**Hand-over after the customer visit: radio-controlled electric motor glider**

The customer is a consumer hobby brand that has its goods made under contract. It wants a relaxed two-metre glider for pilots who fly by onboard camera from ordinary fields. We expect 12,000 a year.

What they need:
- Span 2,000 mm. Taken apart, no item longer than 1,250 mm. One person fits the wings without tools.
- At most 1.3 kg ready to fly, without camera gear.
- Carries 150 g of camera gear in the body, on a 1/4-inch screw or 20 mm strap. A 14 x 14 mm camera with M12 lens sits in the nose, with nothing in its forward view.
- Balance stays within 25 to 35 percent of the mean chord, from empty to full camera load.
- Thrown by hand: stall below 8 m/s with full load.
- Takes a 4 g pull-up and keeps full control at 20 m/s. Flaps are used up to 12 m/s.
- Lands on grass, with shocks of 10 g. Used from 0 to 40 °C.
- Electrical power 220 W at 11.1 V.
- Pilots bring their own battery (105 x 34 x 25 mm, 180 g, XT60 plug) and six-channel receiver (38 x 21 x 10 mm, 2.54 mm servo plugs).
- Owners can change servos and electronics with a small screwdriver.

Price: the brand will pay about 70 euros ex works, without battery, receiver and camera. They were firm on this.

The maker is a general toy and hobby-goods contractor. It has plastics moulding and forming, foam, machining, woodworking, sheet metal, wire and assembly departments, and nearby suppliers of castings, composites, textiles, motors and electronics.

---

**What the brief comes to**

I plan for 1,120 g plus 150 g of camera gear: 1.27 kg, or 12.5 N. A 4 g pull-up puts 24.9 N on each wing, centred about 450 mm out. A 10 g landing makes the 180 g battery weigh 18 N.

**1. Propeller behind the wing, on a pylon**

A nose propeller is simpler and shortens the wiring, but it turns in front of the camera and meets the grass first. I put the motor on a pylon behind the wing. The cost is weight aft, so the battery goes into the nose. A high thrust line also pitches the nose down under power. Tilting it 8 degrees lowers it by about 20 mm at the balance point.

**2. A wing in two plug-in panels**

A one-piece wing breaks the 1,250 mm limit, and three pieces add a joint. Two panels just under 1 m long fit.

- The root chord is 197 mm and the section 22 mm thick. Total area is about 0.36 m², so loading is 35 N/m². With a lift coefficient of 1.1, stall is √(2 × 35 / (1.225 × 1.1)) = 7.2 m/s.
- Ribs and film would be light, but need hours of handwork at 24,000 panels a year. Solid EPO bead foam comes out of the mould with its hinges, which are webs 0.6 mm thick.
- Foam cannot carry the bending alone. A 10 x 8 mm carbon tube, 700 mm long, joins the panels. At 4 g it sees 24.9 N × 421 mm = 10.5 N m, or about 180 MPa on its 58 mm³ section modulus. An 8 x 6 mm spar in each panel overlaps it by 250 mm and carries on outward. Where the joiner ends, the spar sees about 15 N × 300 mm on 34 mm³, or 130 MPa.

**3. Wings that click in**

Wing screws get lost in grass. Each panel has a barbed ABS key that enters a centre piece in the fuselage, where a sprung acetal slider snaps into its notch. Pushing a button 3.3 mm aft frees it. Key, joiner and openings all have lead-ins.

**4. One blown fuselage skin**

Two injection-moulded halves would need two metre-long high-pressure tools, a 1 mm wall filled over a long flow path, and a glued seam. Foam would be thick around a bulky cabin. I blow-mould the skin in ABS, 1 mm thick, with the pylon and boom in one piece. The price aim decides this: one low-pressure tool and no long seam to glue.

Blowing tears at sharp creases, so the camera fairing and two air scoops are small injection mouldings, glued on. A bulge under the belly and a skid under the tail take the landing.

**5. A plywood frame inside the skin**

A thin skin cannot hold a battery at 10 g. Four 8 mm plywood formers are screwed through it and carry 3 mm trays. Moulded frames would need a tool each. Laser-cut plywood needs only drilling jigs, which again suits the price.

- The battery can slide 37 mm to correct the balance.
- The speed controller stands beside it in the air from the scoops.
- The upper tray is the camera deck, with strap slots and a 6.6 mm hole. Two screws release it, for access to the receiver and tail servos.
- The hatch is about 225 mm long and 75 mm wide. The wider formers go in lengthwise and are turned.

**6. Motor and propeller**

- 220 W at 11.1 V is 20 A, so a 30 A controller has room. A size 2215 motor gives 0.13 N m at 12,000 rpm, or 163 W at the shaft, with no gearbox.
- A 203 mm propeller with 102 mm pitch suits it: 200 rev/s × 0.102 m = 20 m/s. Its tips clear the boom by about 9 mm. A folding one would drag less in the glide, but adds hinges and cost, so it is fixed.
- The mount is glass-filled nylon, on two rails with open space between. A straight driver reaches all four motor screws there before the mount goes on the deck, and cooling air later passes the same way. Its own screws pull against a plywood plate under the deck.

**7. Six control surfaces**

Each has its own 9 g servo: 0.05 N m steady, 0.15 N m peak.

- **Ailerons:** at 20 m/s each needs 245 Pa × 0.39 m × (0.041 m)² × 0.3 = 0.05 N m. Through a 14.5 mm arm and 19 mm horn lever, the servo gives 0.066 N m steady and 0.2 N m peak.
- **Flaps:** at 12 m/s each needs 88 Pa × 0.40 m × (0.045 m)² × 0.5 = 0.036 N m, from a like linkage.
- **Elevator:** it needs 245 Pa × 0.39 m × (0.043 m)² × 0.3 = 0.05 N m. An 11 mm arm and 20 mm lever give 0.09 N m steady.
- **Rudder:** it needs 245 Pa × 0.20 m × (0.051 m)² × 0.37 = 0.05 N m. The same arm and a 16.75 mm lever give about 0.07 N m steady.

The last factors are estimated coefficients at full throw; the servo figures are for neutral.

Tail servos stay in the cabin, where the hatch gives access to them. Their 1.2 mm steel rods run in 4 x 2 mm carbon sleeves. A sleeve spanning the boom buckles at π² × 120,000 × 11.8 / 580² = 42 N, and a stalled servo pushes 14 N. The ABS between the sleeve formers grows about 0.05 mm per degree and carbon hardly at all, so the sleeves are glued only at the rear.

**8. A tail held without play**

Foam thickness scatters. The tailplane lies between an ABS seat and the fin's foot. The foot's two tabs pass through the foam and take four screws from the sides. Two ribs under it, 0.7 mm high, sink into the foam and take up the scatter.

**9. Leads**

- Wing leads lie in a taped groove and plug into sockets under the hatch.
- Three motor leads run aft under the wing lock and up the pylon, through a snap bush.
- The XT60 pair lies on the camera deck and lifts out to be parted. This isolates everything.

**Making**

- Fuselage: blow moulded, routed, drilled.
- Canopy: vacuum formed in 0.8 mm ABS, on a foam base with a front tongue and rear magnet.
- Wings, tailplane, fin, canopy base: steam-moulded EPO, with 35 g/l in the wings and 65 g/l in the thin tail.
- ABS, nylon and acetal fittings: injection moulded with draft; cross holes drilled or formed by slides.
- Frame and wing servo blocks: laser cut; edge holes drilled in jigs.
- Tail weight: sheared from 4 mm stainless plate.
- Propeller adapter: turned. Control rods: bent or cut from wire and threaded. Latch springs: coiled.
- Canopy tongue, wing servo straps and the foam strips under the joiner: die cut.
- Bought: carbon tubes, motor, controller, servos, clevises, plugs, screws, magnets, PVC edging.

**Assembly**

1. Glue on the camera fairing and scoops; fit the magnet ring and rear sleeve former.
2. Pass the backing plate through the wing opening. Screw down the motor and mount, then the motor fairing.
3. Fit the wing lock, the lower formers, and the servo and battery trays through the hatch.
4. Thread the sleeves and rods from the tail; fit the seat with its weight, tailplane and fin.
5. Fit the upper former and the camera deck with its edging.
6. Build up the wings, insert the joiner, slide the wings on until they click, and plug in their leads.
7. Fit battery, canopy and, last, the propeller.

**Check against the brief**

- Span: met, 2,000 mm. Longest item: met, 1,100 mm. Tool-free wings: met.
- Mass: 1,120 g estimated; to be weighed.
- Forward view of the nose camera: **missed for wide lenses**. The nose tip cuts in from 34 degrees above the lens axis. The camera fairing must carry the lens 40 mm further forward, level with the tip. Still to be worked out are its roof where the rising nose no longer covers it, a mould that frees this roof, the camera's longer way in, and what shields the lens on the grass; the landing test must then show that the lens survives. The canopy is opaque, so a camera on the deck needs a window cut in it.
- 150 g load: the deck takes it. At 10 g its 15 N, on 93 mm between the formers, gives about 4 MPa, and thin plywood bears some 10 even across its face grain. Balance: met by calculation if the battery is moved with the load; to be checked on the first glider. Without weight in the tail I estimate 29 percent empty, and 23 percent with 150 g and the battery aft. That is nose-heavy, 2 percent outside the range. A 15 g steel plate glued under the tail seat brings it back: 15 × 600 / 1,270 = 7 mm, or 4 percent, giving 27 loaded and about 33 empty with the battery forward. Left aft without camera gear, the battery gives 36; left forward with 150 g, about 24. Both are outside, so the battery tray must get marks for the two places, which aren't in the model yet.
- Stall: 7.2 m/s calculated; to be tested.
- 4 g pull-up: joiner and spars have ample strength, at 180 and 130 MPa where pultruded carbon bears 600 or more; the foam around them and the centre piece with its four screws are to be tested.
- Control at 20 m/s, and flaps at 12 m/s: to be tested at full throw.
- 10 g landing: to be tested, including whether the boom flexes into the 9 mm under the propeller.
- 0 to 40 °C: to be tested. Steel rods and ABS boom grow differently by 764 mm × 73 × 10⁻⁶, about 0.06 mm per degree. That shifts the elevator about 3 degrees and the rudder about 4 over 20 °C, so pilots must retrim.
- Power: met, 20 A on a 30 A controller. There is no fuse, as in other flight packs, because one that blew in the air would take the radio with it. The controller's cut-offs cannot stop a short ahead of it from setting the pack alight, so the front edge of the camera deck, which the leads between battery and controller cross, has a soft PVC edging 1 mm thick, glued on; silicone would not take the glue. Sleeves would not do, as half of those leads come with the pilot's own pack.
- Battery and receiver fit: met at the sizes given. The pack clears the controller's wall by 1 mm, the receiver the servo ears by 2.6 mm. The nose camera fits too, in a seat 14.1 mm wide with a 12.5 mm lens hole.
- Service: met. Wing servos glued into the foam could not be changed, so an ABS strap holds each in its pocket, with two screws in plywood blocks glued into the foam. A stalled servo pulls on a block with 0.15 N m / 23 mm = 7 N, only 0.06 MPa on its 118 mm² of glued foam. The lead comes out when its tape is peeled back. An aileron's runs about 780 mm, so spare wing servos must be ordered with 850 mm leads, which the parts list doesn't state yet; a shop's servo needs its lead lengthened. Tail servos, receiver and speed controller come out through the hatch. The tail rods stay clamped meanwhile: an unscrewed servo arm lifts off with its rod and swings aft beside the case, where it has 11 − 6.1 = 4.9 mm and needs 3.6.
- Price: not costed, so still open. Parts, labour and tooling must be added up against the 70 euros before release. The blown skin, plywood frame and fixed propeller serve it.

**What keeps this glider on the bench**

The model that follows still lacks the longer camera fairing, the battery tray's two marks and, in its parts list, the length of the wing servos' leads. These hold up release, as does the open price, and the balance must be reckoned again with the new fairing's weight.

design.py (build123d, millimetres) builds the pieces and their assembly, and ends with product, the parts list, where each made piece names the folder of its shop programs. Its other words: bodies: what moves as one, the first standing still; joins: how the copies of a body hold; joints: a tree, each at 0 in the pose drawn; stops: copies that meet at the end of a range; loops: pins that close a linkage; springs: their two ends; cables: drawn only; order: each copy with the way it comes from, and how far; show: about six seconds of the product at work; stands: false if it is held, hung or bolted down; bends: pressed aside as the other moves; in_place: wound, tied or threaded where it sits; limbs: a latch, tab or flap that bends as part of its piece; yearly: how many are made in a year; spec: the ratings, loads, sizes and flows of such a product; drives: what moves each axis; tools: tool points with their payload; balances: it walks, flies, swims or balances. Part 1 of 3:

FILE: design.py
import math
from functools import cache

from build123d import *

# Motor glider with a pusher propeller. x runs aft from the nose, y to the right wing, z up from the belly bulge.
# Pieces that follow the airframe's lines have the nose datum as their origin.

DRAFT = math.tan(math.radians(1))
TAPER = 0.7  # draft of the injection mouldings, degrees
PLAY = 0.1  # glue line and sliding play, a side
SCREW, SCREW_LENGTH, SHORT_SCREW, LONG_SCREW, PILOT, CLEAR = 2, 8, 6.5, 9.5, 1.5, 2.2  # tapping screws and their holes
LEFT, RIGHT = -1, 1
SIDE = Plane(origin=(0, 0, 0), x_dir=(1, 0, 0), z_dir=(0, -1, 0))  # side view: x, z; its own z is -y

# ---- Fuselage skin
WALL = 1  # kept even from nose to tail by programming the parison
# x, keel, chine, top; half-widths at the bilge, flank, chine, side and shoulder
HULL = [
    (0, 68, 70, 73, 2, 3, 3, 3, 2), (5, 65, 70, 77, 5, 8, 9, 8, 5), (14, 60, 70, 84, 8, 13, 16, 13, 9),
    (28, 53, 70, 93, 13, 18, 22, 19, 13), (57, 43, 70, 112, 21, 27, 31, 27, 21), (93, 34, 70, 131, 26, 32, 37, 33, 28),
    (130, 25, 70, 146, 30, 36, 41, 37, 32), (167, 18, 71, 157, 33, 39, 43, 41, 36), (204, 14, 72, 165, 35, 40, 44, 42, 40),
    (242, 13, 72, 169, 36, 41, 44, 43, 42), (280, 14, 72, 170, 36, 41, 43, 42, 42), (311, 15, 70, 170, 36, 39, 40, 40, 42),
    (358, 16, 64, 168, 34, 36, 37, 37, 40), (400, 18, 58, 167, 32, 34, 34, 35, 37), (442, 20, 52, 164, 29, 31, 31, 33, 33),
    (475, 21, 48, 158, 27, 28, 28, 28, 26), (503, 22.5, 46, 148, 25, 26, 26, 19, 15), (517, 23.2, 46, 128, 24.2, 25.2, 25.2, 14, 8),
    (521, 23.4, 46, 100, 24, 25, 25, 15, 7), (527, 23.6, 46, 81, 23.6, 24.6, 24.6, 19, 9), (541, 24.2, 46, 68, 23, 24, 24, 22, 15),
    (565, 25, 46, 64, 22, 23, 23, 23, 19), (650, 27, 46, 68, 20, 21, 21, 21, 19), (750, 29, 48, 70, 19, 20, 20, 20, 18),
    (868, 31, 51, 71, 18, 19, 19, 19, 19), (912, 32, 52, 70, 12, 13, 13, 13, 16), (960, 35, 53, 70, 10, 11, 11, 11, 15),
    (1004, 37, 54, 68, 8, 9, 9, 9, 13)]
# blisters on the hull: x, bottom, widest line, top, half-width
NACELLE = [(360, 135, 148, 162, 14), (400, 125, 148, 168, 20), (442, 124, 152, 174, 22), (487, 128, 161, 183, 21), (510, 133, 166, 187, 19), (523, 142, 169, 188, 18), (533, 152, 170, 188, 17)]
BULGE = [(176, 21, 25, 30, 5), (202, 8, 22, 32, 14), (220, 2, 20, 32, 17), (238, 0, 20, 32, 18), (256, 3, 20, 32, 17), (272, 10, 22, 32, 14), (288, 20, 25, 30, 6)]
SKID = [(928, 38, 42, 46, 3), (948, 29, 39, 47, 5), (967, 24, 37, 47, 6), (985, 29, 39, 47, 5), (999, 41, 45, 49, 3)]
AERIAL_BOSS = [(606, 54, 58, 62, 4), (618, 50, 58, 69, 10), (628, 48, 58, 72, 12), (638, 50, 58, 69, 10), (650, 55, 59, 63, 4)]
# A blown skin tears at sharp creases: the camera fairing and the air scoops are glued on
CHIN = [(38, 30, 53, 60, 13.5), (58, 29.5, 53, 60, 14.5), (84, 29.3, 53, 60, 15), (150, 29, 53, 60, 15.5)]
CHIN_X, CHIN_TAIL = (40, 104), 11  # face, end and corner radius; fairing and scoops end bluntly
SCOOP = [(63, 28.5, 7.5), (86, 29, 6), (116, 28, 3)]  # x, y of its axis, radius
SCOOP_Z, SCOOP_END, SCOOP_WEB, INLET, INLET_Y = 51.5, 102, 20, 8, 30.3
LENS, LENS_Z = 12.5, 41  # passes an M12 board lens
POD_WALL, CAP_STEP, CAP_SEAM = 1.2, 0.4, [(41, 55), (75, 28)]
AIR_HOLE_X = 76
# A 14 x 14 nano camera comes down from the cabin through tray and keel, and slides forward between two cheeks until its lens is in the hole.
CAMERA, CAMERA_SEAT_X, CAMERA_RIB, CAMERA_CHEEK_Z = 14, (48, 68), 1.3, 38.5
CAMERA_WAY, CAMERA_WAY_X, CAMERA_CORNER, CAMERA_NOTCH_X = 21, (43, 80), 6, 72
SILL = [(20, 92), (59, 102), (97, 110), (150, 116), (194, 119), (243, 119)]  # edge of the canopy, x and z
ARCH = [SILL[-1], (257, 141), (279, 158), (312, 174)]
SILL_NORMAL = Vector(-0.45, 0, 1)  # a step along it offsets sill and arch alike
HATCH = [(50, 12), (97, 24.5), (150, 32), (194, 36), (240, 37.5), (258, 32), (275, 25)]  # x, half-width
HATCH_CORNER = 7
SEAM_SLOPE = 31
SEAM = Plane((446, 0, 174.5)).rotated((0, SEAM_SLOPE, 0))  # deck under the motor fairing
LOUVRES, LOUVRE_PITCH, LOUVRE_RADIUS, LOUVRE_DEPTH = 8, 7, 3.5, 0.8  # flutes in the pod's sides
LOUVRE_Z, LOUVRE_FRONT, LOUVRE_RAKE, LOUVRE_REAR = 58, 427, 6.5, 505
ROD_WINDOW = ((872, 915), (46, 60.5), 2)  # x, z, corner radius
SEAT_X = (926, 996)
TROUGH_X, TROUGH_Z = (SEAT_X[0], HULL[-1][0] + 2), 64  # opening for the tail seat

# ---- Canopy
CANOPY_WALL = 0.8
BASE_THICK, BASE_PLUG, BASE_RIM, BASE_X = 6, 3, 7, (48, 290)  # foam base
TONGUE, TONGUE_AT, TONGUE_SLOPE = (30, 16, 1), (44.5, 96.7), 13
MAGNET, MAGNET_X, MAGNET_RING = (8, 2), 285, 15

# ---- Plywood frame, but for its screws
PLY, FORMER = 3, 8
FORMER_X = (119, 189, 262)
FORMER_FOOT, FORMER_EAR, FORMER_SCREW_Z = (42, 31, 31), 58, 50
FORMER_ARCH = ((36, 14), (44, 10), (48, 10))  # for air and leads
BATTERY_FLOOR, SERVO_FLOOR, PLUG_FLOOR = 58, 44, 91
BATTERY_TRAY, BATTERY_SEAT = [(44, 14.5), (68, 24), (196, 24)], 22  # x, half-width; half-width between the formers' ears
BATTERY_WINDOWS = [(155, 44, 24)]  # x, length, width
SERVO_TRAY = [(185, 14), (197, 14), (197, 29), (268, 29), (280, 14), (305, 14)]
PLUG_TRAY = [(180, 31.5), (240, 31.5), (256, 28), (287, 28)]
POST_Y, POST_HEAD, DECK_SCREW_Y, HOOK = (31, 37), (24.5, 79), 28.3, 4  # posts of the middle former; y and z of their heads' inner corner
DECK_X, DECK_SLOTS, DECK_SLOT, DECK_HOLE = 228, 44, (3, 22), 6.6  # camera deck: slots for a 20 mm strap, hole for a 1/4-20 camera screw
UPPER_FORMER_X, UPPER_FORMER_Z, UPPER_SCREW_Z = 282, (81, 107), 100.5
TAB = 14
DECK_EDGING = (62, 4, 1)  # soft PVC on the plug tray's front edge: length, depth, wall
SLEEVE_FORMER_X, SLEEVE_FORMER_RIM = (298, ROD_WINDOW[0][0] + ROD_WINDOW[2] + FORMER / 2), 5
# The battery lies forward, with the controller beside it; it moves aft when a camera is carried.
BATTERY, BATTERY_X, BATTERY_TRAVEL = (105, 34, 25), 36, 37  # 3S 2200 mAh pack
STRAP, STRAP_X, GRIP_PAD, GRIP_PAD_X = (20, 1.2), 86, (56, 25, 2), 103
CONTROLLER, CONTROLLER_X, CONTROLLER_Z = (48, 24, 8), 124, 71  # on edge, beside the battery
UPRIGHT_X, UPRIGHT_Y, UPRIGHT_TOP, UPRIGHT_TAB_X, UPRIGHT_TAB = (102, 178), 18, 79, (108, 168), 8  # upright that carries it
RECEIVER, RECEIVER_X, AERIAL = (21, 38, 10), 212, 31
TAPE = (20, 16, 1)
SOCKET_X, SOCKET_Y, SOCKET_Z, XT60_X = 262, (21, 7), 95, 192  # sockets of the flap and the aileron leads, mouths up under the hatch
POWER_WIRE, PHASE_WIRE = 3.2, 2.8  # silicone leads, 14 and 16 AWG
BULLET, BULLET_PITCH, BULLET_X = (4.6, 22), 5, 167
PLUG, PIN_PITCH, SOCKET = (14, 7.8, 2.5), 2.54, (4, 10, (-10, 7))  # three-pin servo plug and its socket
XT60 = (16, 15.6, 8.2)

EPO_DENSITY, CARBON_DENSITY = 0.035, 1.55  # g/cm3
TAIL_DENSITY = 0.065  # the thin tailplane and fin are moulded denser than the wings

# ---- Wing: y, leading edge, trailing edge, underside, thickness
UNDERSIDE = 115.5
WING = [(5, 298, 495, UNDERSIDE, 22), (250, 298, 495, UNDERSIDE, 22), (480, 301, 494, UNDERSIDE, 21), (700, 311, 491, UNDERSIDE, 20), (865, 324, 488, UNDERSIDE, 18.5),
        (885, 328, 487.5, UNDERSIDE, 18), (910, 334, 487, 117.5, 17), (940, 350, 486, 123, 15), (970, 380, 484, 134, 12), (990, 420, 481, 146, 8), (1000, 456, 475, 151, 5)]
# flat-bottomed section: share of the chord, share of the thickness
CREST = [(0, 0.28), (0.012, 0.44), (0.05, 0.66), (0.12, 0.85), (0.21, 0.97), (0.31, 1), (0.45, 0.94), (0.6, 0.78), (0.8, 0.44), (1, 0)]
EDGE = 2.5  # thickness of the foam at trailing edges
ROOT_Y = 29
ROOT = [(280, ROOT_Y), (416, ROOT_Y), (510, 13.5)]  # root face of the wing, inside the pod: x and y
ROOT_GAP = 0.3
HINGE_X, HINGE_Z, WEB, WEB_WIDTH, SLIT = 450, 125, 0.6, 3, 3  # the hinges are webs of the foam itself
FLAP, AILERON = (70, 471), (471, 860)  # from y to y
FLAP_HORN_Y, AILERON_HORN_Y = 340, 620
FLAP_THROW, AILERON_THROW, ELEVATOR_THROW, RUDDER_THROW = (0, 35), (-20, 20), (-20, 20), (-25, 25)
JOINER, JOINER_X, JOINER_Z = (10, 8, 700), 354, 125.6  # outside, bore, length
SPAR, SPAR_X, SPAR_Y, SPAR_Z = (8, 6, 750), 366.5, 100, UNDERSIDE + 4.2
STIFFENER, STIFFENER_X = (350, 1, 3), 474.5
# The servo leads lie in a groove under white tape; it crosses under the joiner so that they leave the root just behind the hatch.
LEAD_X, LEAD_CROSS_Y, LEAD_OUT_X, LEAD_WAY, LEAD_TURN = 426, 86, 320, (2.6, 5), 9
LEAD_TAPE, LEAD_TAPE_THICK, LONG_TAPE, SHORT_TAPE = 15, 0.1, 520, LEAD_X - LEAD_OUT_X  # width; lengths along the span and across it
STRIP, STRIP_Y = 5, ((ROOT_Y, LEAD_CROSS_Y - 3), (LEAD_CROSS_Y + 3, JOINER[2] / 2))  # foam strips under the joiner

# ---- Wing lock
KEY_X, KEY, KEY_WALL = 382, (24, 48, 8), 1.3
TONGUE_WIDTH, TONGUE_LENGTH, TONGUE_Z, TONGUE_THICK, CATCH = 18, 20, 4.5, 3.5, 2.5
TONGUE_LEAD, FLARE, JOINER_CHAMFER = (4, 1.2), 0.8, 0.5  # lead-ins of the key's tongue, of the centre piece's openings and of the joiner
BOX_X, BOX_HALF, BOX_Z, BOX_WALL, BOX_RIB = (341, 414), 28.7, (96.5, 133.5), 1.4, 1.2
BOX_SCREW_X, LUG, LUG_TOP = (364, 410), 4.2, 106
LID_Z, LID_X, LID_SCREW_X, LID_BOSS = 124.7, 364, (382, 402), 4.2
LATCH_Y, LATCH_THICK, LATCH_Z, LATCH_TRAVEL = 18, 3, (113, 119.5), 3.3
TOOTH_LENGTH, POST_X, BUTTON, PEG = 7.5, (361, 369.5), (2.5, 12, 12), (3.2, 9)
SPRING, SPRING_WIRE, SPRING_Z, SPRING_FREE = 5, 0.5, 117, 22
TOOTH_X = KEY_X + TONGUE_WIDTH / 2 - CATCH + PLAY
SPRING_X = (TOOTH_X + TOOTH_LENGTH, BOX_X[1] - BOX_WALL - 0.45)

# ---- Tail: span or height, leading edge, trailing edge, thickness
TAILPLANE_Z, ELEVATOR_X, ELEVATOR_Y = 75, 1000, 215
TAILPLANE = [(0, 916, 1046, 9), (22, 918.5, 1045.5, 9), (62, 923.5, 1044.7, 9), (190, 945, 1041, 8), (222, 962, 1039, 7), (235, 987, 1037, 5.5), (240, 1015, 1032, 4.5)]
ELEVATOR_NOTCH = [(1012, 8), (1052, 26)]
TAIL_EDGE, TAIL_ROOT = 4, 8  # thickness at the trailing edges, and between seat and fin foot
# Carbon tubes: outside, bore, length. The spars lie at the quarter chord, where lift does not twist the foam.
TAIL_SPAR, TAIL_SPAR_AT = (4, 3, 400), (957, 73.5)  # x, z
ELEVATOR_STIFFENER, ELEVATOR_STIFFENER_AT = (3, 2, 350), (1007.5, 73.8)
FIN_SPAR, FIN_SPAR_AT = (4, 3, 150), Plane((942, 0, 81.5)).rotated((0, 24, 0))  # stands in the fin foot
RUDDER_STIFFENER, RUDDER_STIFFENER_AT, RUDDER_WEB = (3, 2, 190), Plane((7.5, 1.2, -40)), 1  # in the fin's own frame
FIN = [(34, 876, 1081, 10), (70, 881, 1081, 10), (112, 908, 1080, 10), (155, 942, 1083, 9), (193, 964, 1090, 8), (222, 984, 1097, 7.5), (240, 1004, 1100, 6.5), (248, 1030, 1099, 5.5), (251, 1060, 1094, 4.5)]
RUDDER_HINGE = Plane((1018, 0, 83)).rotated((0, 15, 0))  # the fin's own frame: z runs up the hinge
FIN_ROOT = [(870, 71.2), (915, 71.2), (915, 77), (920, 79.4), (926, 80.4), (997, 80.4), (1003, 86)]
RUDDER_FOOT = [(1006, 37), (1090, 48)]
FOOT_X, FOOT_HALF, FOOT_HEIGHT, FOOT_WALL, FOOT_CHEEK, TENON = (928, 990), 9, 11, 1.1, 2.4, 4.2
FOOT_RIB, FOOT_RIB_Y = (1.2, 0.7), 7.2  # width and height of the ribs under the fin foot
TAIL_SCREW_X, TAIL_SCREW_Z, FOOT_TAB = (940, 974), 59, 4
SOCKET_FOOT, SOCKET_WALL, SOCKET_LEAD = 54.5, 1.6, 0.6  # sockets of the tail seat; they narrow below the screws, as the boom does
TAIL_WEIGHT = (26, 18, 4)  # 15 g of steel between the sockets, for balance under a full camera load

# ---- Linkages
WIRE, WIRE_BEND, WIRE_STEP, WIRE_TAIL, ROD_THREAD, ROD_PITCH, ROD_THREAD_LENGTH = 1.2, 1.5, 5.4, 5, 1.4, 0.3, 12
TAIL_ROD_LENGTH, SLEEVE, SLEEVE_X = 770, (4, 2, 615), 290  # the sleeves are stiff enough to span the boom: with its rod each buckles at 40 N, and a servo pushes 14
ARM_HOLES, ARM_Z, ARM_THICK, ARM_HUB = ((7.5, 1.4), (11, 2.1), (14.5, 1.4)), 13.5, 1.5, 7.2  # radius and diameter
ARM_OUTER, ARM_MIDDLE = ARM_HOLES[2][0], ARM_HOLES[1][0]
AILERON_SERVO_X, WING_SERVO_Z, FLAP_ARM_LEAN = 401, 121.7, 22
SERVO_BLOCK, SERVO_BLOCK_PITCH, SERVO_STRAP = (5, 6, FORMER), 28, (33, 6, 2)  # blocks in the foam at both ends of a wing servo, and the strap screwed to them
TAIL_SERVO_X, TAIL_SERVO_Y = 236, 17.5
CONNECTOR, CONNECTOR_HOLE_Z, CONNECTOR_STEM = (5, 6), 2, 4.5
HORN_THICK, HORN_HOLE, HORN_BASE, HORN_BASE_X, TANG, PRONG, BARB = 1.5, 1.9, (14, 9, 1.2), 14, 6, 1.6, 0.6
WING_HORN_HOLES, WING_GRIP, SQUEEZE = (6, 9.5), 6.7, 0.2  # horn and backplate sink into their seats by SQUEEZE
TAIL_HORN_HOLES, TAIL_GRIP = (10.5, 14, 17.25), 5.5
BACKPLATE = (13, 11, 1)
CLEVIS_LENGTH, CLEVIS_WIDTH, CLEVIS_SLOT, CLEVIS_DEPTH, CLEVIS_LEAF, CLEVIS_PIN = 18, 4, 2.2, 8.5, 1.1, 1.6
KEEPER, KEEPER_WALL, KEEPER_GRIP = 2.5, 0.5, 0.05
ROD_SHORT_OF_PIN = 9.5

# ---- Drive: 2215 outrunner, 8 x 4 inch propeller
MOTOR_X, MOTOR_Z, DOWN_THRUST = 510, 167, 8  # the thrust line points down toward the centre of mass, so that power pitches the nose down less
MOUNT = Plane((MOTOR_X, 0, MOTOR_Z)).rotated((0, -DOWN_THRUST, 0))  # the mount's own frame: x runs aft along the shaft from the motor's face
BELL, BELL_LENGTH, MOTOR_BASE, BASE_DEPTH, STATOR, STACK, SHAFT, SHAFT_END = 28, 31, 25.6, 3.5, 22, 15, 3.17, 44
MOTOR_HOLES = [(8, 0), (-8, 0), (0, 9.5), (0, -9.5)]  # M3 on 16 and 19 mm
MOTOR_TEETH, MOTOR_POLES, MOTOR_BEARING, STACK_Z = 12, 14, (7.94, 3.5), 8.5
BEARING_TUBE = STACK_Z + STACK + 3
MOTOR = Plane(MOUNT.origin, x_dir=MOUNT.y_dir + MOUNT.z_dir, z_dir=MOUNT.x_dir)
ADAPTER, ADAPTER_LENGTH, ADAPTER_Z, ADAPTER_BORE, ADAPTER_DEPTH, GRUB_Z, STUD, STUD_LENGTH, STUD_THREAD = 12, 16, 32, 3.2, 13, 6, 5, 18, 11
PROP_HUB, PROP_BORE, PROP_HUB_LENGTH, PROP_PITCH, PROP_ANGLE = 13, 5.1, 8, 102, 44
CAMBER = 0.04  # of the blades, as a share of the chord
# radius, chord, thickness, share of the full twist
BLADE = [(3.5, 9, 4, 0), (8, 10.5, 4, 0.1), (14, 13, 3.6, 0.62), (22, 17.5, 3, 0.95), (36, 22, 2.5, 1), (52, 21, 2.1, 1), (72, 16.5, 1.7, 1), (90, 11, 1.3, 1), (101.5, 6, 1, 1)]
FIREWALL, FIREWALL_HALF, FIREWALL_TOP, MOUNT_BASE, MOUNT_FOOT = 2.7, 12, 11, 2, -24
RAIL, MOUNT_GAP, CHEEK_TOP = [(-45, 19), (-33, 19), (-12, 15)], 9.6, -4  # x and half-width of the mount's rails; half the room between them
FAIRING_WALL, FAIRING_SCREW, FAIRING_PULL = 1.05, (470, 165), 14
MOUNT_SCREWS, WIRE_HOLE_U, WIRE_HOLE = [(u, v) for u in (34, 47) for v in (-14.1, 14.1)], 59, 10  # on the deck
# Cooling air from the nose scoops passes the controller, rises in the pylon, enters the fairing through the deck, and is drawn out over the motor by the propeller.
DECK_VENTS = [(13, 12), (39, 18)]  # place along the deck, diameter
BACKING, BACKING_U, BACKING_DEPTH = 6, (20, 30, 42, 55), WALL + 0.4  # plate under the deck, which the mount's screws draw up
BUSH_BORE, BUSH_HEAD, BUSH_LENGTH, BUSH_GRIP, BUSH_BARB = 8, (12, 1.5), 5, WALL + 0.3, 0.45  # guards the motor's leads

# ---- 9 g servo
SERVO_CL = 22.8  # case length
SERVO_W = 12.2  # case width
SERVO_EARS = 32.3  # length over the ears
SERVO_ET = 2.5  # ear thickness
SERVO_HX = 27.8  # pitch of the ear holes along the case
SERVO_HOLE = 2  # ear hole
SERVO_UP = 6.8  # case top above the ears' underside
SERVO_DOWN = 15.9  # case bottom below the ears' underside
SERVO_AX = 6.1  # output's axis from the nearer end of the case
SERVO_BOSS = 11.6  # collar round the output, diameter
SERVO_BH = 4  # collar's height
SERVO_GEAR = 5.6  # second round cover beside the collar, diameter
SERVO_SPLINE = 4.8  # output spline's outer diameter
SERVO_TEETH = 21  # spline teeth
SERVO_SH = 3  # spline's height above the collar
SERVO_SCREW = 2  # horn screw's thread
SERVO_WIRE = 1.1  # width of one wire in the flat lead


# ---- Lofting
def eased(rows, count, weight=1.0):
    """Sections at even steps, on curves that pass through the rows and never overshoot them."""
    steps = [math.hypot(b[0] - a[0], weight * max(abs(v - u) for u, v in zip(a[1:], b[1:]))) for a, b in zip(rows, rows[1:])]
    rates = [[(v - u) / h for u, v in zip(a, b)] for a, b, h in zip(rows, rows[1:], steps)]
    slopes = [rates[0], *([2 * p * q / (p + q) if p * q > 0 else 0 for p, q in zip(a, b)] for a, b in zip(rates, rates[1:])), rates[-1]]
    out = []
    for i in range(count):
        s, k = i * sum(steps) / (count - 1), 0
        while k < len(steps) - 1 and s > steps[k]:
            s, k = s - steps[k], k + 1
        t, h = s / steps[k], steps[k]
        out.append([(1 + 2 * t) * (1 - t) ** 2 * a + t * (1 - t) ** 2 * h * p + t * t * (3 - 2 * t) * b + t * t * (t - 1) * h * q
                    for a, b, p, q in zip(rows[k], rows[k + 1], slopes[k], slopes[k + 1])])
    return out


def both(right):
    return [right, right.mirror(Plane.XZ)]


def frame(x, keel, chine, top, bilge, flank, half, side, shoulder):
    """Poles of the two curves of a half section: keel to chine, chine to top. Both leave the centre plane with draft."""
    low, high = chine - keel, top - chine
    poles = [(0, keel), (0.55 * bilge, keel + DRAFT * bilge), (bilge, keel + 0.1 * low), (flank, keel + 0.6 * low), (half, chine),
             (side, chine + 0.45 * high), (shoulder, chine + 0.88 * high), (0.55 * shoulder, top - DRAFT * shoulder), (0, top)]
    return [Vector(x, y, z) for y, z in poles]


def inset(frames, wall, ends):
    """The frames of the room behind a wall; ends: how far its first and last frame move along x."""
    out, last = [], len(frames) - 1
    for i, f in enumerate(frames):
        ring = [Vector(f[1].X, -f[1].Y, f[1].Z), *f, Vector(f[7].X, -f[7].Y, f[7].Z)]
        out.append([])
        for j, p in enumerate(f):
            around = (p - ring[j]).normalized() + (ring[j + 2] - p).normalized()
            along = frames[min(i + 1, last)][j] - frames[max(i - 1, 0)][j]
            inward = along.cross(around).normalized() * (wall / (around.length / 2))
            if i in (0, last):
                inward += along * ((ends[i == last] - inward.X) / along.X)
            out[-1].append(p + inward)
    return out


def skin(frames, wall=0.0, ends=None):
    """A smooth body through frames, or with wall the room in it."""
    if wall:
        frames = inset(frames, wall, ends or (wall, -wall))
    halves = [Wire([Edge.make_bezier(*f[:5]), Edge.make_bezier(*f[4:])]) for f in frames]
    caps = [Face(Wire([e for half in both(halves[k]) for e in half.edges()])) for k in (0, -1)]
    return Solid(Shell([*(face for side in both(Shell.make_loft(halves)) for face in side.faces()), *caps]))


def blister(rows, wall=0.0, ends=None):
    return skin([frame(x, low, mid, top, 0.86 * w, w, w, w, 0.86 * w) for x, low, mid, top, w in eased(rows, 12)], wall, ends)


@cache
def hull(wall=0.0):
    return skin([frame(*r) for r in eased(HULL, 64, 2)], wall, (wall, 1))


@cache
def side_of(body, x, z):
    """Point and outward normal on a body's right side."""
    return max(body.find_intersection_points(Axis((x, 0, z), (0, 1, 0))), key=lambda hit: hit[0].Y)


@cache
def room(x, z):
    """Half-width inside the hull."""
    return side_of(hull(WALL), x, z)[0].Y


def scoop(wall=0.0):
    """The right air scoop: a round nose on a web that runs into the hull."""
    sections = []
    for k, (x, y, r) in enumerate(SCOOP):
        r, x = r - wall, x + wall * (k == 0)
        spot = lambda v, w: Vector(x + (v - y) * DRAFT, v, SCOOP_Z + w)
        nose = Edge.make_three_point_arc(spot(y, r), spot(y + r, 0), spot(y, -r))
        sections.append(Wire([nose, *Wire.make_polygon([nose @ 1, spot(3, -r - 0.5), spot(3, r + 0.5), nose @ 0], close=False).edges()]))
    return Solid.make_loft(sections)


def roofed(outline, normal):
    """A prism across the fuselage whose floor falls away from the centre plane, for draft."""
    return Solid.make_loft([outline.moved(Location(Vector(0, y, 0) - normal * (abs(y) * DRAFT))) for y in (-60, 0, 60)], ruled=True)


def sill_line():
    spots = lambda points: [Vector(x, 0, z) for x, z in points]
    above = Wire.make_polygon(spots([ARCH[-1], (ARCH[-1][0], 200), (SILL[0][0], 200), SILL[0]]), close=False)
    return Wire([Edge.make_spline(spots(SILL)), Edge.make_spline(spots(ARCH)), *above.edges()])


def over_sill(lift=0.0):
    return roofed(sill_line().moved(Location(SILL_NORMAL * lift)), SILL_NORMAL)


def over_seam(lift=0.0, span=(-12, 105), height=60):
    return roofed(Wire.make_polygon([SEAM.from_local_coords((u, 0, w + lift)) for u, w in ((span[0], 0), (span[1], 0), (span[1], height), (span[0], height))]), SEAM.z_dir)


def foil(y, nose, tail, floor, thick, grow=0.0):
    """A wing section, grown all round by grow."""
    nose, tail, floor, thick, edge = nose - grow, tail + grow, floor - grow, thick + 2 * grow, EDGE + 2 * grow
    spot = lambda u, h: Vector(nose + (tail - nose) * u, y, floor + thick * h + edge * (1 - h) * max(u - 0.31, 0) / 0.69)
    top = Edge.make_spline([spot(*p) for p in CREST], parameters=[u ** 0.5 for u, _ in CREST])
    chin = Edge.make_bezier(spot(*CREST[0]), spot(0.001, 0.08), spot(0.02, 0), spot(0.055, 0))
    heel = Vector(tail, y, floor)
    return Wire([top, Edge.make_line(top @ 1, heel), Edge.make_line(heel, chin @ 1), chin])


def mean_line(u):
    """How far a blade's section is arched at a share of its chord, as a share of the chord."""
    return CAMBER * (1 - ((u - 0.4) / (0.4 if u < 0.4 else 0.6)) ** 2)


def blade_foil(plane, chord, thick, edge=0.6):
    """A four-digit section along the plane's x, arched toward -y, the way of the thrust."""
    half = lambda u: 5 * thick * (0.2969 * u ** 0.5 - 0.126 * u - 0.3516 * u * u + 0.2843 * u ** 3 - 0.1036 * u ** 4) + edge / 2 * u ** 3
    shares = [1 - math.cos(k * math.pi / 16) for k in range(9)]
    sides = [Edge.make_spline([plane.from_local_coords((chord * (u - 0.5), way * half(u) - chord * mean_line(u))) for u in shares], parameters=list(range(9))) for way in (1, -1)]
    return Wire([*sides, Edge.make_line(sides[0] @ 1, sides[1] @ 1)])


def slab(plane, nose, tail, thick):
    """A round-nosed plate section along the plane's x, full enough for foam beads to fill."""
    spot, shoulder = lambda x, y: plane.from_local_coords((x, y)), nose + min(1.5 * thick, (tail - nose) / 4)
    sides = [[Edge.make_bezier(spot(nose, 0), spot(nose, half), spot(shoulder, half)),
              Edge.make_bezier(spot(shoulder, half), spot(nose + 0.6 * (tail - nose), half), spot(tail, math.copysign(TAIL_EDGE / 2, half)))] for half in about(0, thick)]
    return Wire([*sides[0], Edge.make_line(sides[0][1] @ 1, sides[1][1] @ 1), *sides[1][::-1]])


def prism(plane, points, start, end):
    """An outline in a plane, drawn out along the plane's z."""
    return Solid.extrude(Face(Wire.make_polygon([plane.from_local_coords((*p, start)) for p in points])), plane.z_dir * (end - start))


def block(x, y, z, taper=0.0):
    """A box between limits, which narrows by taper from the first z to the second."""
    less = abs(z[1] - z[0]) * math.tan(math.radians(taper))
    (x0, x1), (y0, y1) = sorted(x), sorted(y)
    if not taper:
        return Solid.make_box(x1 - x0, y1 - y0, abs(z[1] - z[0]), Plane((x0, y0, min(z))))
    ring = lambda d, h: Wire.make_polygon([(x0 + d, y0 + d, h), (x1 - d, y0 + d, h), (x1 - d, y1 - d, h), (x0 + d, y1 - d, h)])
    return Solid.make_loft([ring(0, z[0]), ring(less, z[1])], ruled=True)


def about(middle, size):
    return middle - size / 2, middle + size / 2


def bore(seat, diameter, depth, start=0.0):
    """A round hole into the work under a screw's seat."""
    return Solid.make_cylinder(diameter / 2, depth - start, seat.offset(-depth))


def symmetric(half):
    return [*half, *((x, -y) for x, y in reversed(half))]


# ---- Screw seats on the shell: z points out of the work
def flipped(seat, side):
    return Plane((seat.origin.X, side * seat.origin.Y, seat.origin.Z), z_dir=(seat.z_dir.X, side * seat.z_dir.Y, seat.z_dir.Z))


@cache
def square_seats(body, x, z):
    point, normal = side_of(body, x, z)
    return [flipped(Plane(point + normal * 0.01, z_dir=normal), side) for side in (LEFT, RIGHT)]


@cache
def level_seats(x, z):
    point, normal = side_of(hull(), x, z)
    lift = 0.95 * SCREW * math.hypot(normal.X, normal.Z) / normal.Y
    return [Plane((x, side * (point.Y + lift), z), z_dir=(0, side, 0)) for side in (LEFT, RIGHT)]


def former_seats(x):
    return square_seats(hull(), x, UPPER_SCREW_Z if x == UPPER_FORMER_X else FORMER_SCREW_Z)


def box_seats():
    return [seat for x in BOX_SCREW_X for seat in level_seats(x, UPPER_SCREW_Z)]


def tail_seats():
    return [seat for x in TAIL_SCREW_X for seat in level_seats(x, TAIL_SCREW_Z)]


def fairing_seats():
    return square_seats(nacelle(), *FAIRING_SCREW)


def deck_seat(u, v, w=0.0):
    return Plane(SEAM.from_local_coords((u, v, w)), x_dir=SEAM.x_dir, z_dir=SEAM.z_dir)


@cache
def magnet_seat():
    arch = sill_line().edges().filter_by(GeomType.BSPLINE).sort_by(Axis.X)[-1]
    at = min((k / 200 for k in range(201)), key=lambda t: abs((arch @ t).X - MAGNET_X))
    normal = (arch % at).cross(Vector(0, 1, 0))
    return Plane(arch @ at, z_dir=normal * math.copysign(1, normal.Z))


# ---- Fuselage
@cache
def nacelle(wall=0.0):
    return blister(NACELLE, wall, (wall, 1))


def outside_root():
    """All that lies outboard of the right wing's root face."""
    return prism(Plane.XY, [*ROOT, (ROOT[-1][0], 1100), (ROOT[0][0], 1100)], 90, 180)


def root_opening():
    """The wing's section with a gap all round, and a round end for the cutter; it lies in the centre plane."""
    top, heel, sole, chin = foil(0, *WING[0][1:], ROOT_GAP).edges()
    return Wire([top, Edge.make_three_point_arc(heel @ 0, heel @ 0.5 + Vector(heel.length / 2, 0, 0), heel @ 1), sole, chin])


def louvre(k, wall=0.0):
    """A round flute in the right side, which runs out at both ends."""
    front, rings = LOUVRE_FRONT + k * LOUVRE_RAKE, []
    for u in (-math.cos(math.pi * i / 8) for i in range(9)):
        point, normal = side_of(hull(), front + (LOUVRE_REAR - front) * (u + 1) / 2, LOUVRE_Z + k * LOUVRE_PITCH)
        out = Vector(0, normal.Y, normal.Z)
        centre = point + out.normalized() * (LOUVRE_RADIUS - LOUVRE_DEPTH * (1 - 1.3 * u ** 6))
        rings.append(Wire.make_circle(LOUVRE_RADIUS + wall / out.length, Plane(centre, x_dir=(0, 1, 0), z_dir=(1, 0, 0))))
    return Solid.make_loft(rings)


@cache
def fuselage_body(wall=0.0):
    """The blown shape, or with wall the room in it."""
    with BuildPart() as body:
        add(hull(wall))
        add(nacelle(wall))
        for rows in (BULGE, SKID, AERIAL_BOSS):
            add(blister(rows, wall))
        add(over_sill(-wall), mode=Mode.SUBTRACT)
        add(over_seam(-wall), mode=Mode.SUBTRACT)
        add([flute for k in range(LOUVRES) for flute in both(louvre(k, wall))], mode=Mode.SUBTRACT)
    return body.part


def hatch_outline(less=0.0):
    with BuildSketch() as outline:
        Polygon(*symmetric(HATCH)[::-1], align=None)
        fillet(outline.vertices(), HATCH_CORNER)
        if less:
            offset(amount=-less, kind=Kind.INTERSECTION)
    return outline.sketch.face()


def hatch_prism(less=0.0):
    return Solid.extrude(hatch_outline(less).moved(Location((0, 0, SILL[0][1]))), (0, 0, 90))


def camera_way():
    """The opening in the keel, seen from below."""
    with BuildSketch() as way:
        with Locations((sum(CAMERA_WAY_X) / 2, 0)):
            RectangleRounded(CAMERA_WAY_X[1] - CAMERA_WAY_X[0], CAMERA_WAY, CAMERA_CORNER)
    return way.sketch.face()


def shell_holes():
    """Seat, diameter and depth of each drilled hole."""
    holes = [(seat, CLEAR, 3) for seat in (*(s for x in (*FORMER_X, UPPER_FORMER_X) for s in former_seats(x)), *box_seats(), *tail_seats())]
    holes += [(deck_seat(u, v), CLEAR, 3) for u, v in MOUNT_SCREWS]
    holes += [(deck_seat(u, 0), diameter, 3) for u, diameter in (*DECK_VENTS, (WIRE_HOLE_U, WIRE_HOLE))]
    return holes + [(magnet_seat(), MAGNET[0] + PLAY, 3), *((seat, INLET, 3) for seat in square_seats(hull(), AIR_HOLE_X, SCOOP_Z))]


def make_fuselage():
    x, z, corner = ROD_WINDOW
    with BuildSketch(SIDE) as rod_exit:
        with Locations((sum(x) / 2, sum(z) / 2)):
            RectangleRounded(x[1] - x[0], z[1] - z[0], corner)
    with BuildPart() as shell:
        add(fuselage_body())
        add(fuselage_body(WALL), mode=Mode.SUBTRACT)
        add([hatch_prism(), block(TROUGH_X, (-20, 20), (TROUGH_Z, 80)), *(bore(seat, d, depth, -1) for seat, d, depth in shell_holes())], mode=Mode.SUBTRACT)
        for opening in (rod_exit.sketch, Face(root_opening())):
            extrude(opening, 50, both=True, mode=Mode.SUBTRACT)
        extrude(camera_way(), BATTERY_FLOOR, dir=(0, 0, 1), mode=Mode.SUBTRACT)
    return shell.part


def behind_cap():
    (x0, z0), (x1, z1) = CAP_SEAM
    return prism(SIDE, [(2 * x0 - x1, 2 * z0 - z1), (2 * x1 - x0, 2 * z1 - z0), (200, 2 * z1 - z0), (200, 2 * z0 - z1)], -40, 40)


def chin_plan(less=0.0):
    """The camera fairing's limits as seen from below, with draft."""
    with BuildPart() as plan:
        with BuildSketch(Plane.XY.offset(LENS_Z)) as outline:
            with Locations((sum(CHIN_X) / 2, 0)):
                Rectangle(CHIN_X[1] - CHIN_X[0] - 2 * less, 2 * (CHIN[-1][-1] + 1))
            fillet(outline.vertices().group_by(Axis.X)[-1], CHIN_TAIL)
        extrude(outline.sketch, amount=15, taper=-1)
        extrude(outline.sketch, amount=-15, taper=1)
    return plan.part


def chin_room(wall):
    return blister(CHIN, wall + CAP_STEP) & chin_plan(wall)


def camera_seat():
    """Two runners under the camera and a cheek on each side of it."""
    floor, inner = CHIN[-1][1], CAMERA / 2 + PLAY
    ribs = [(CAMERA / 4, LENS_Z - inner), (inner + CAMERA_RIB / 2, CAMERA_CHEEK_Z)]
    return [block(CAMERA_SEAT_X, about(side * y, CAMERA_RIB + 0.2), (floor, top), TAPER) & blister(CHIN, POD_WALL) for side in (LEFT, RIGHT) for y, top in ribs]


def moulded_camera_fairing():
    with BuildPart() as fairing:
        add(blister(CHIN))
        add(behind_cap(), mode=Mode.INTERSECT)
        add(blister(CHIN, CAP_STEP))
        add(chin_plan(), mode=Mode.INTERSECT)
        add(hull(-PLAY), mode=Mode.SUBTRACT)
        add(chin_room(POD_WALL), mode=Mode.SUBTRACT)
        add(camera_seat())
    return fairing.part


def lens_holes():
    return [(Plane((CHIN_X[0], 0, LENS_Z), z_dir=(-1, 0, 0)), LENS, POD_WALL + 1)]


def make_camera_fairing():
    return drilled(moulded_camera_fairing(), lens_holes())


def sided(right, side):
    return right if side == RIGHT else right.mirror(Plane.XZ)


def scoop_plan(wall=0.0):
    """The web and the tail end where they are still thick enough to fill."""
    inner = SCOOP_WEB - 4 * wall
    return prism(Plane.XY, [(0, inner), (SCOOP_END - wall + 6, inner), (SCOOP_END - wall - 6, 45), (0, 45)], 0, 100)


def moulded_scoop(side):
    with BuildPart() as shell:
        add(sided(scoop() & scoop_plan(), side))
        add(hull(-PLAY), mode=Mode.SUBTRACT)
        add(sided(scoop(POD_WALL) & scoop_plan(POD_WALL), side), mode=Mode.SUBTRACT)
    return shell.part


def scoop_holes(side):
    return [(Plane((SCOOP[0][0], side * INLET_Y, SCOOP_Z), z_dir=(-1, 0, 0)), INLET, POD_WALL + 1)]


def make_left_scoop():
    return drilled(moulded_scoop(LEFT), scoop_holes(LEFT))


def make_right_scoop():
    return drilled(moulded_scoop(RIGHT), scoop_holes(RIGHT))


def canopy_profile():
    return Solid.extrude(Face(sill_line().moved(Location(SILL_NORMAL * 0.03 + Vector(0, -60, 0)))), (0, 120, 0))


def make_canopy():
    with BuildPart() as canopy:
        add(hull())
        add(canopy_profile(), mode=Mode.INTERSECT)
        add(hull(CANOPY_WALL), mode=Mode.SUBTRACT)
    return canopy.part


def tongue_plane():
    return Plane((TONGUE_AT[0], 0, TONGUE_AT[1])).rotated((0, -TONGUE_SLOPE, 0))


def tongue_seat():
    return tongue_plane().location * block((-5, TONGUE[0] + 0.5), about(0, TONGUE[1] + 0.4), (-6, 0))


def make_canopy_base():
    with BuildPart() as plug:
        add(hatch_prism(0.4))
        add(over_sill(-BASE_PLUG), mode=Mode.INTERSECT)
        add(over_sill(1), mode=Mode.SUBTRACT)
    with BuildPart() as base:
        add(over_sill())
        add(over_sill(BASE_THICK), mode=Mode.SUBTRACT)
        add(hull(CANOPY_WALL), mode=Mode.INTERSECT)
        add(block(BASE_X, (-60, 60), (80, 190)), mode=Mode.INTERSECT)
        add(plug.part)
        add(base_window(), mode=Mode.SUBTRACT)
        add([tongue_seat(), bore(magnet_seat(), MAGNET[0] + 2 * PLAY, 1, -MAGNET[1])], mode=Mode.SUBTRACT)
    return base.part


def base_window():
    return hatch_prism(BASE_RIM - 1) & block((TONGUE_AT[0] + TONGUE[0] + 6, 300), (-60, 60), (80, 190))


def make_magnet_ring():
    """Doubles the shell round the fuselage's magnet."""
    return tube(MAGNET_RING, MAGNET[0] + 2 * PLAY, PLY)


def make_canopy_tongue():
    with BuildPart() as tongue:
        with BuildSketch():
            RectangleRounded(TONGUE[0], TONGUE[1], 3, align=(Align.MIN, Align.CENTER))
        extrude(amount=TONGUE[2])
    return tongue.part


# ---- Plywood frame. A former is drawn flat: its x is the airframe's y, its y the height.
def former_plane(x, thick):
    return Plane((x - thick / 2, 0, 0), x_dir=(0, 1, 0), z_dir=(1, 0, 0))


def former_edge(x, thick, heights):
    return [(min(room(x + way * thick / 2, z) for way in (-1, 1)) - PLAY, z) for z in heights]


def across(half):
    return [*half, *((-y, z) for y, z in reversed(half))]


def former_pilots(x):
    """Pilot holes in a former's edges, in its own frame."""
    return [Plane(former_plane(x, FORMER).location.inverse() * seat.location) for seat in former_seats(x)]


def former_blank(x, heights, top, window=None):
    """A former that follows the hull, with an ear on each side for its screws; top: its upper edge from the ear inward."""
    edge = former_edge(x, FORMER, heights)
    with BuildPart() as former:
        with BuildSketch():
            Polygon(*across([*edge, (top[0][0], heights[-1]), *top]), align=None)
            if window:
                with Locations((0, heights[0])):
                    SlotOverall(*window, mode=Mode.SUBTRACT)  # arch for air and leads
        extrude(amount=FORMER)
    return former.part


def former_holes(x):
    """Seat, diameter and depth of each pilot hole; the middle former has two more, for the plug tray."""
    posts = [Plane((y, PLUG_FLOOR - PLY, FORMER / 2), z_dir=(0, 1, 0)) for y in about(0, 2 * DECK_SCREW_Y) if x == FORMER_X[1]]
    return [*((seat, PILOT, SCREW_LENGTH + 0.7) for seat in former_pilots(x)), *((seat, PILOT, LONG_SCREW - PLY + 0.7) for seat in posts)]


def cradle(x, *outline):
    return drilled(former_blank(x, *outline), former_holes(x))


def cabin_former(k, top):
    foot = FORMER_FOOT[k]
    return cradle(FORMER_X[k], (foot, (foot + FORMER_SCREW_Z) / 2, FORMER_SCREW_Z, FORMER_EAR), top, FORMER_ARCH[k])


def make_front_former():
    return cabin_former(0, [(BATTERY_SEAT, BATTERY_FLOOR - PLY)])


def make_middle_former():
    """Two posts rise from its ears to carry the plug tray; the motor's leads pass under their heads."""
    seat, notch, top = BATTERY_FLOOR - PLY, SERVO_TRAY[0][1] + PLAY, PLUG_FLOOR - PLY
    post = [(POST_Y[1], top), (POST_HEAD[0], top), POST_HEAD, (POST_Y[0], POST_HEAD[1]), (POST_Y[0], FORMER_EAR), (BATTERY_SEAT, FORMER_EAR)]
    return cabin_former(1, [*post, (BATTERY_SEAT, seat), (notch, seat), (notch, SERVO_FLOOR - PLY)])


def make_rear_former():
    seat = SERVO_FLOOR - PLY
    return cabin_former(2, [(SERVO_TRAY[2][1] + PLAY, seat), (TAB / 2, seat), (TAB / 2, SERVO_FLOOR - 0.3)])


def make_upper_former():
    """The plug tray's rear corners slide in under its ears."""
    seat, (low, high), half = PLUG_FLOOR - PLY, UPPER_FORMER_Z, PLUG_TRAY[-1][1] + 2 * PLAY
    return cradle(UPPER_FORMER_X, (low, seat, UPPER_SCREW_Z, high), [(half - HOOK, PLUG_FLOOR + 2 * PLAY), (half, PLUG_FLOOR + 2 * PLAY), (half, seat)])


def tab_slot(thick=FORMER, width=TAB):
    return thick + 3 * PLAY, width + 3 * PLAY


def make_battery_tray():
    with BuildPart() as tray:
        with BuildSketch():
            Polygon(*symmetric(BATTERY_TRAY)[::-1], align=None)
            with Locations(*[(x, side * (BATTERY_SEAT + TAB / 2)) for x in FORMER_X[:2] for side in (LEFT, RIGHT)]):
                Rectangle(*tab_slot(), mode=Mode.SUBTRACT)
            with Locations(*[(x, UPRIGHT_Y + PLY / 2) for x in UPRIGHT_TAB_X]):
                Rectangle(*tab_slot(PLY, UPRIGHT_TAB), 90, mode=Mode.SUBTRACT)
            with Locations((STRAP_X, 0)), GridLocations(1, BATTERY[1] + STRAP[1] + 1.8, 1, 2):
                Rectangle(STRAP[0] + 2, STRAP[1] + 1.8, mode=Mode.SUBTRACT)
            with Locations((CAMERA_NOTCH_X, 0)):  # the nose camera passes here
                RectangleRounded(CAMERA_NOTCH_X, CAMERA_WAY, 2, align=(Align.MAX, Align.CENTER), mode=Mode.SUBTRACT)
            for x, length, width in BATTERY_WINDOWS:
                with Locations((x, 0)):
                    SlotOverall(length, width, mode=Mode.SUBTRACT)
        extrude(amount=PLY)
    return tray.part


def make_controller_wall():
    """Stands on the battery tray; drawn in side view."""
    with BuildPart() as wall:
        with BuildSketch() as outline:
            with Locations((UPRIGHT_X[0], BATTERY_FLOOR)):
                Rectangle(UPRIGHT_X[1] - UPRIGHT_X[0], UPRIGHT_TOP - BATTERY_FLOOR, align=Align.MIN)
            fillet(outline.vertices().group_by(Axis.Y)[-1], 2)
            with Locations(*[(x, BATTERY_FLOOR) for x in UPRIGHT_TAB_X]):
                Rectangle(UPRIGHT_TAB, 2 * PLY)
            with Locations((CONTROLLER_X + 19, CONTROLLER_Z - 2.5)):
                Circle(6, mode=Mode.SUBTRACT)
        extrude(amount=PLY)
    return wall.part


def tail_servo_plane(side):
    return Plane((TAIL_SERVO_X, side * TAIL_SERVO_Y, SERVO_FLOOR), x_dir=(-1, 0, 0))


def servo_screw_spots():
    middle = TAIL_SERVO_X + SERVO_CL / 2 - SERVO_AX
    return [(x, side * TAIL_SERVO_Y) for side in (LEFT, RIGHT) for x in about(middle, SERVO_HX)]


def servo_tray_blank():
    with BuildPart() as tray:
        with BuildSketch():
            Polygon(*symmetric(SERVO_TRAY)[::-1], align=None)
            with Locations((FORMER_X[2], 0)):
                Rectangle(*tab_slot(), mode=Mode.SUBTRACT)
            with Locations((SLEEVE_FORMER_X[0], 0)):
                Rectangle(*tab_slot(PLY), mode=Mode.SUBTRACT)
            with Locations((TAIL_SERVO_X + SERVO_CL / 2 - SERVO_AX, 0)):
                with GridLocations(1, 2 * TAIL_SERVO_Y, 1, 2):
                    Rectangle(SERVO_CL + 0.3, SERVO_W + 0.3, mode=Mode.SUBTRACT)  # 9 g servo, ear holes 27.8 apart
                SlotOverall(SERVO_CL - 2, 11, mode=Mode.SUBTRACT)  # the leads come up here
        extrude(amount=PLY)
    return tray.part


def servo_tray_holes():
    """Pilots: the servos are screwed down from above, and can be changed through the hatch."""
    return [(Plane((x, y, PLY)), PILOT, PLY + 1) for x, y in servo_screw_spots()]


def make_servo_tray():
    return drilled(servo_tray_blank(), servo_tray_holes())


def deck_screw_spots():
    return [(FORMER_X[1], y) for y in about(0, 2 * DECK_SCREW_Y)]


def make_plug_tray():
    """The camera deck, with the wing leads' sockets behind it. Two screws free it, for the receiver and the servos below."""
    with BuildPart() as tray:
        with BuildSketch() as plan:
            Polygon(*symmetric(PLUG_TRAY)[::-1], align=None)
            fillet([*plan.vertices().group_by(Axis.X)[0], *plan.vertices().group_by(Axis.X)[-1]], 2)
            with Locations((DECK_X, 0)):
                Circle(DECK_HOLE / 2, mode=Mode.SUBTRACT)
                with GridLocations(DECK_SLOTS, 1, 2, 1):
                    Rectangle(*DECK_SLOT, mode=Mode.SUBTRACT)
            with Locations(*[(SOCKET_X, side * y) for side in (LEFT, RIGHT) for y in SOCKET_Y]):
                Rectangle(SOCKET[1] + 2 * PLAY, SOCKET[0] + 2 * PLAY, mode=Mode.SUBTRACT)
            with Locations(*deck_screw_spots()):
                Circle(CLEAR / 2, mode=Mode.SUBTRACT)
        extrude(amount=PLY)
    return tray.part


def make_deck_edging():
    """Keeps the power leads off the plug tray's front edge, which it grips."""
    length, depth, wall = DECK_EDGING
    with BuildPart() as edging:
        add(block((-wall, depth - wall), about(0, length), (-wall, PLY + wall)))
        add(block((0, depth), about(0, length + 2), (0, PLY)), mode=Mode.SUBTRACT)
    return edging.part


def sleeve_spots(x):
    return [(p.Y, p.Z) for p in (on_rod(side, x) for side in (LEFT, RIGHT))]


def make_front_sleeve_former():
    """Tabbed into the servo tray on the bench; it stands just behind the hatch. The carbon sleeves slide in it unglued, as the shell grows with heat and they do not."""
    spots, half = sleeve_spots(SLEEVE_FORMER_X[0]), SERVO_TRAY[-1][1]
    with BuildPart() as former:
        with BuildSketch() as outline:
            with Locations((0, SERVO_FLOOR)):
                Rectangle(2 * half, round(spots[0][1]) + SLEEVE_FORMER_RIM - SERVO_FLOOR, align=(Align.CENTER, Align.MIN))
                Rectangle(TAB, 2 * PLY)
            fillet(outline.vertices().group_by(Axis.Y)[-1], 2)
            with Locations(*spots):
                Circle(SLEEVE[0] / 2 + PLAY, mode=Mode.SUBTRACT)
        extrude(amount=PLY)
    return former.part


def make_rear_sleeve_former():
    """Pushed across the boom through the rod exits, whose edges locate it; it and the sleeves in its notches are glued from outside."""
    x, (low, high) = SLEEVE_FORMER_X[1], ROD_WINDOW[1]
    edge = [(round(side_of(hull(), x, z)[0].Y, 1), z) for z in (low + PLAY / 2, (low + high) / 2, high - PLAY / 2)]
    with BuildPart() as former:
        with BuildSketch():
            Polygon(*across(edge), align=None)
            for y, z in sleeve_spots(x):
                SlotCenterPoint((y + math.copysign(SLEEVE[0], y), z), (y, z), SLEEVE[0] + 2 * PLAY, mode=Mode.SUBTRACT)
        extrude(amount=FORMER)
    return former.part


def backing_edge(u):
    """Half-width inside the pylon, over the plate's thickness and the start of its way out."""
    spots = [deck_seat(u + step, 0, -w).origin for step in (-2, 0) for w in (BACKING_DEPTH, BACKING_DEPTH + BACKING / 2, BACKING_DEPTH + BACKING)]
    hits = lambda p: [hit[0].Y for body in (hull(WALL), nacelle(WALL)) for hit in body.find_intersection_points(Axis(p, (0, 1, 0)))]
    return round(min(max(hits(p)) for p in spots) - 7 * PLAY, 1)


def backing_blank():
    """A fork round the deck's rear vent. Pliers through the two vents hold it by its bridge while the screws go in."""
    u, diameter = DECK_VENTS[-1]
    with BuildPart() as plate:
        with BuildSketch():
            Polygon(*symmetric([(at, backing_edge(at)) for at in BACKING_U])[::-1], align=None)
            SlotCenterPoint((BACKING_U[-1], 0), (u, 0), diameter, mode=Mode.SUBTRACT)
        extrude(amount=BACKING)
    return plate.part


def backing_holes():
    return [(Plane((u, v, BACKING)), PILOT, BACKING + 1) for u, v in MOUNT_SCREWS]


def make_backing_plate():
    return drilled(backing_blank(), backing_holes())


# ---- Motor pylon
def in_mount(thing):
    """A solid or a seat of the airframe, in the mount's own frame."""
    back = MOUNT.location.inverse()
    return Plane(back * thing.location) if isinstance(thing, Plane) else back * thing


def firewall_front(z):
    return -FIREWALL - (FIREWALL_TOP - z) * math.tan(math.radians(TAPER))


def motor_screw_spots():
    return [MOUNT.to_local_coords(MOTOR.from_local_coords(p)) for p in MOTOR_HOLES]


def motor_screw_seats():
    return [Plane(MOUNT.from_local_coords((firewall_front(p.Z - 2.8), p.Y, p.Z)), z_dir=-MOUNT.x_dir) for p in motor_screw_spots()]


def over_deck(lift=0.0):
    return SEAM.location * block((-80, 180), (-40, 40), (lift, 120))


def mount_room():
    """All that lies above the deck, which is roofed for its draft."""
    return in_mount(over_seam(0, (-80, 180), 120))


def firewall_openings():
    """What the mould's rear slide forms: screw holes, room for the shaft's clip, and the way for the three wires and the cooling air."""
    with BuildSketch(Plane.YZ.offset(1)) as holes:
        with Locations(*[(p.Y, p.Z) for p in motor_screw_spots()]):
            Circle(1.7)
        Circle(3.6)
        with Locations((0, -15.5)):
            RectangleRounded(13, 10, 2)
    return [Solid.extrude(f, (-FIREWALL - 2, 0, 0)) for f in holes.sketch.faces()]

def moulded_motor_mount():
    """A firewall on two rails that lie on the deck. Between them all is open, for the driver at the motor's screws and for the air."""
    foot, boss = MOUNT_FOOT, in_mount(fairing_seats()[1]).origin
    reach = side_of(nacelle(FAIRING_WALL), *FAIRING_SCREW)[0].Y - 0.35
    lean = lambda z: (z - foot) * math.tan(math.radians(TAPER))
    with BuildPart() as rail:
        with BuildSketch(Plane.XY.offset(foot)):
            Polygon((RAIL[0][0], MOUNT_GAP + 0.3), (RAIL[-1][0], MOUNT_GAP + 0.3), *RAIL[::-1], align=None)
        extrude(amount=40, taper=TAPER)
        add(in_mount(over_deck(MOUNT_BASE)), mode=Mode.SUBTRACT)
    with BuildPart() as lug:  # takes the fairing's screw
        add(block(about(boss.X, LUG + 0.3), (MOUNT_GAP + 1.5, 30), (boss.Z - 10, boss.Z + 3), TAPER))
        add(prism(former_plane(boss.X, 0), across([(reach + 0.5, boss.Z - 10), (reach + 0.5, boss.Z - 3), (reach - 0.65, boss.Z + 2.6)]), -3, 3), mode=Mode.INTERSECT)
    with BuildPart() as firewall:
        add(prism(SIDE, [(firewall_front(foot), foot), (0, foot), (0, FIREWALL_TOP), (firewall_front(FIREWALL_TOP), FIREWALL_TOP)], -20, 20))
        add(prism(Plane.YZ, across([(FIREWALL_HALF + 0.2, foot), (FIREWALL_HALF + 0.2 - lean(CHEEK_TOP), CHEEK_TOP), (FIREWALL_HALF - 0.3, FIREWALL_TOP - 3.5), (FIREWALL_HALF - 4, FIREWALL_TOP)]), -10, 1), mode=Mode.INTERSECT)
    with BuildPart() as mount:
        add(firewall.part)
        for piece in (block((RAIL[0][0], -1), (MOUNT_GAP, FIREWALL_HALF), (foot, CHEEK_TOP), TAPER), rail.part, lug.part):
            add(both(piece))
        add(mount_room(), mode=Mode.INTERSECT)
        add(firewall_openings(), mode=Mode.SUBTRACT)
    return mount.part


def mount_holes():
    """Seat, diameter and depth of each drilled hole."""
    return [*((in_mount(deck_seat(u, v, MOUNT_BASE)), CLEAR, MOUNT_BASE + 1.5) for u, v in MOUNT_SCREWS), *((in_mount(seat), 0.85 * SCREW, SHORT_SCREW + 0.7) for seat in fairing_seats())]


def drilled(blank, holes):
    with BuildPart() as piece:
        add(blank)
        add([bore(seat, diameter, depth, -1) for seat, diameter, depth in holes], mode=Mode.SUBTRACT)
    return piece.part


def make_motor_mount():
    return drilled(moulded_motor_mount(), mount_holes())


def moulded_motor_fairing():
    with BuildPart() as fairing:
        add(nacelle())
        add(over_deck(0.05), mode=Mode.INTERSECT)
        add(nacelle(FAIRING_WALL), mode=Mode.SUBTRACT)
    return fairing.part


def fairing_holes():
    return [(seat, CLEAR, 3) for seat in fairing_seats()]


def make_motor_fairing():
    return drilled(moulded_motor_fairing(), fairing_holes())


def make_prop_adapter():
    tip = ADAPTER_LENGTH + STUD_LENGTH
    with BuildPart() as adapter:
        with BuildSketch(Plane.XZ):
            Polygon((0, 0), (ADAPTER / 2 - 0.5, 0), (ADAPTER / 2, 0.5), (ADAPTER / 2, ADAPTER_LENGTH), (STUD / 2, ADAPTER_LENGTH), (STUD / 2, tip - 0.6), (STUD / 2 - 0.6, tip), (0, tip), align=None)
        revolve(axis=Axis.Z)
        with BuildSketch(Plane.XZ):
            Polygon((0, 0), (ADAPTER_BORE / 2 + 0.3, 0), (ADAPTER_BORE / 2, 0.3), (ADAPTER_BORE / 2, ADAPTER_DEPTH), (0, ADAPTER_DEPTH + 0.3 * ADAPTER_BORE), align=None)  # takes a 3.17 shaft
        revolve(axis=Axis.Z, mode=Mode.SUBTRACT)
        add(bore(Plane((ADAPTER / 2, 0, GRUB_Z), z_dir=(1, 0, 0)), 3, ADAPTER / 2), mode=Mode.SUBTRACT)  # M3
    return adapter.part


def blade_plane(radius, twist):
    """The chord line's frame at a radius; x runs from the leading to the trailing edge."""
    angle = twist * math.atan(PROP_PITCH / (2 * math.pi * radius))
    return Plane((radius, 0, PROP_HUB_LENGTH / 2), x_dir=(0, math.cos(angle), math.sin(angle)), z_dir=(1, 0, 0))


def blade_sections():
    return [(blade_plane(r, twist), chord, thick) for r, chord, thick, twist in eased(BLADE, 18)]


def moulded_propeller():
    blade = Solid.make_loft([blade_foil(plane, chord, thick) for plane, chord, thick in blade_sections()])
    with BuildPart() as propeller:
        with BuildSketch(Plane.XY.offset(PROP_HUB_LENGTH / 2)):
            Circle(PROP_HUB / 2)
        extrude(amount=PROP_HUB_LENGTH / 2, both=True, taper=2)
        with PolarLocations(0, 2):
            add(blade)
    return propeller.part


def propeller_holes():
    return [(Plane.XY.offset(PROP_HUB_LENGTH + 2), PROP_BORE, PROP_HUB_LENGTH + 4)]  # on an M5 stud


def make_propeller():
    return drilled(moulded_propeller(), propeller_holes())


# ---- Linkage geometry
def turned(point, at, axis, degrees):
    return at + (point - at).rotate(Axis((0, 0, 0), axis), degrees)
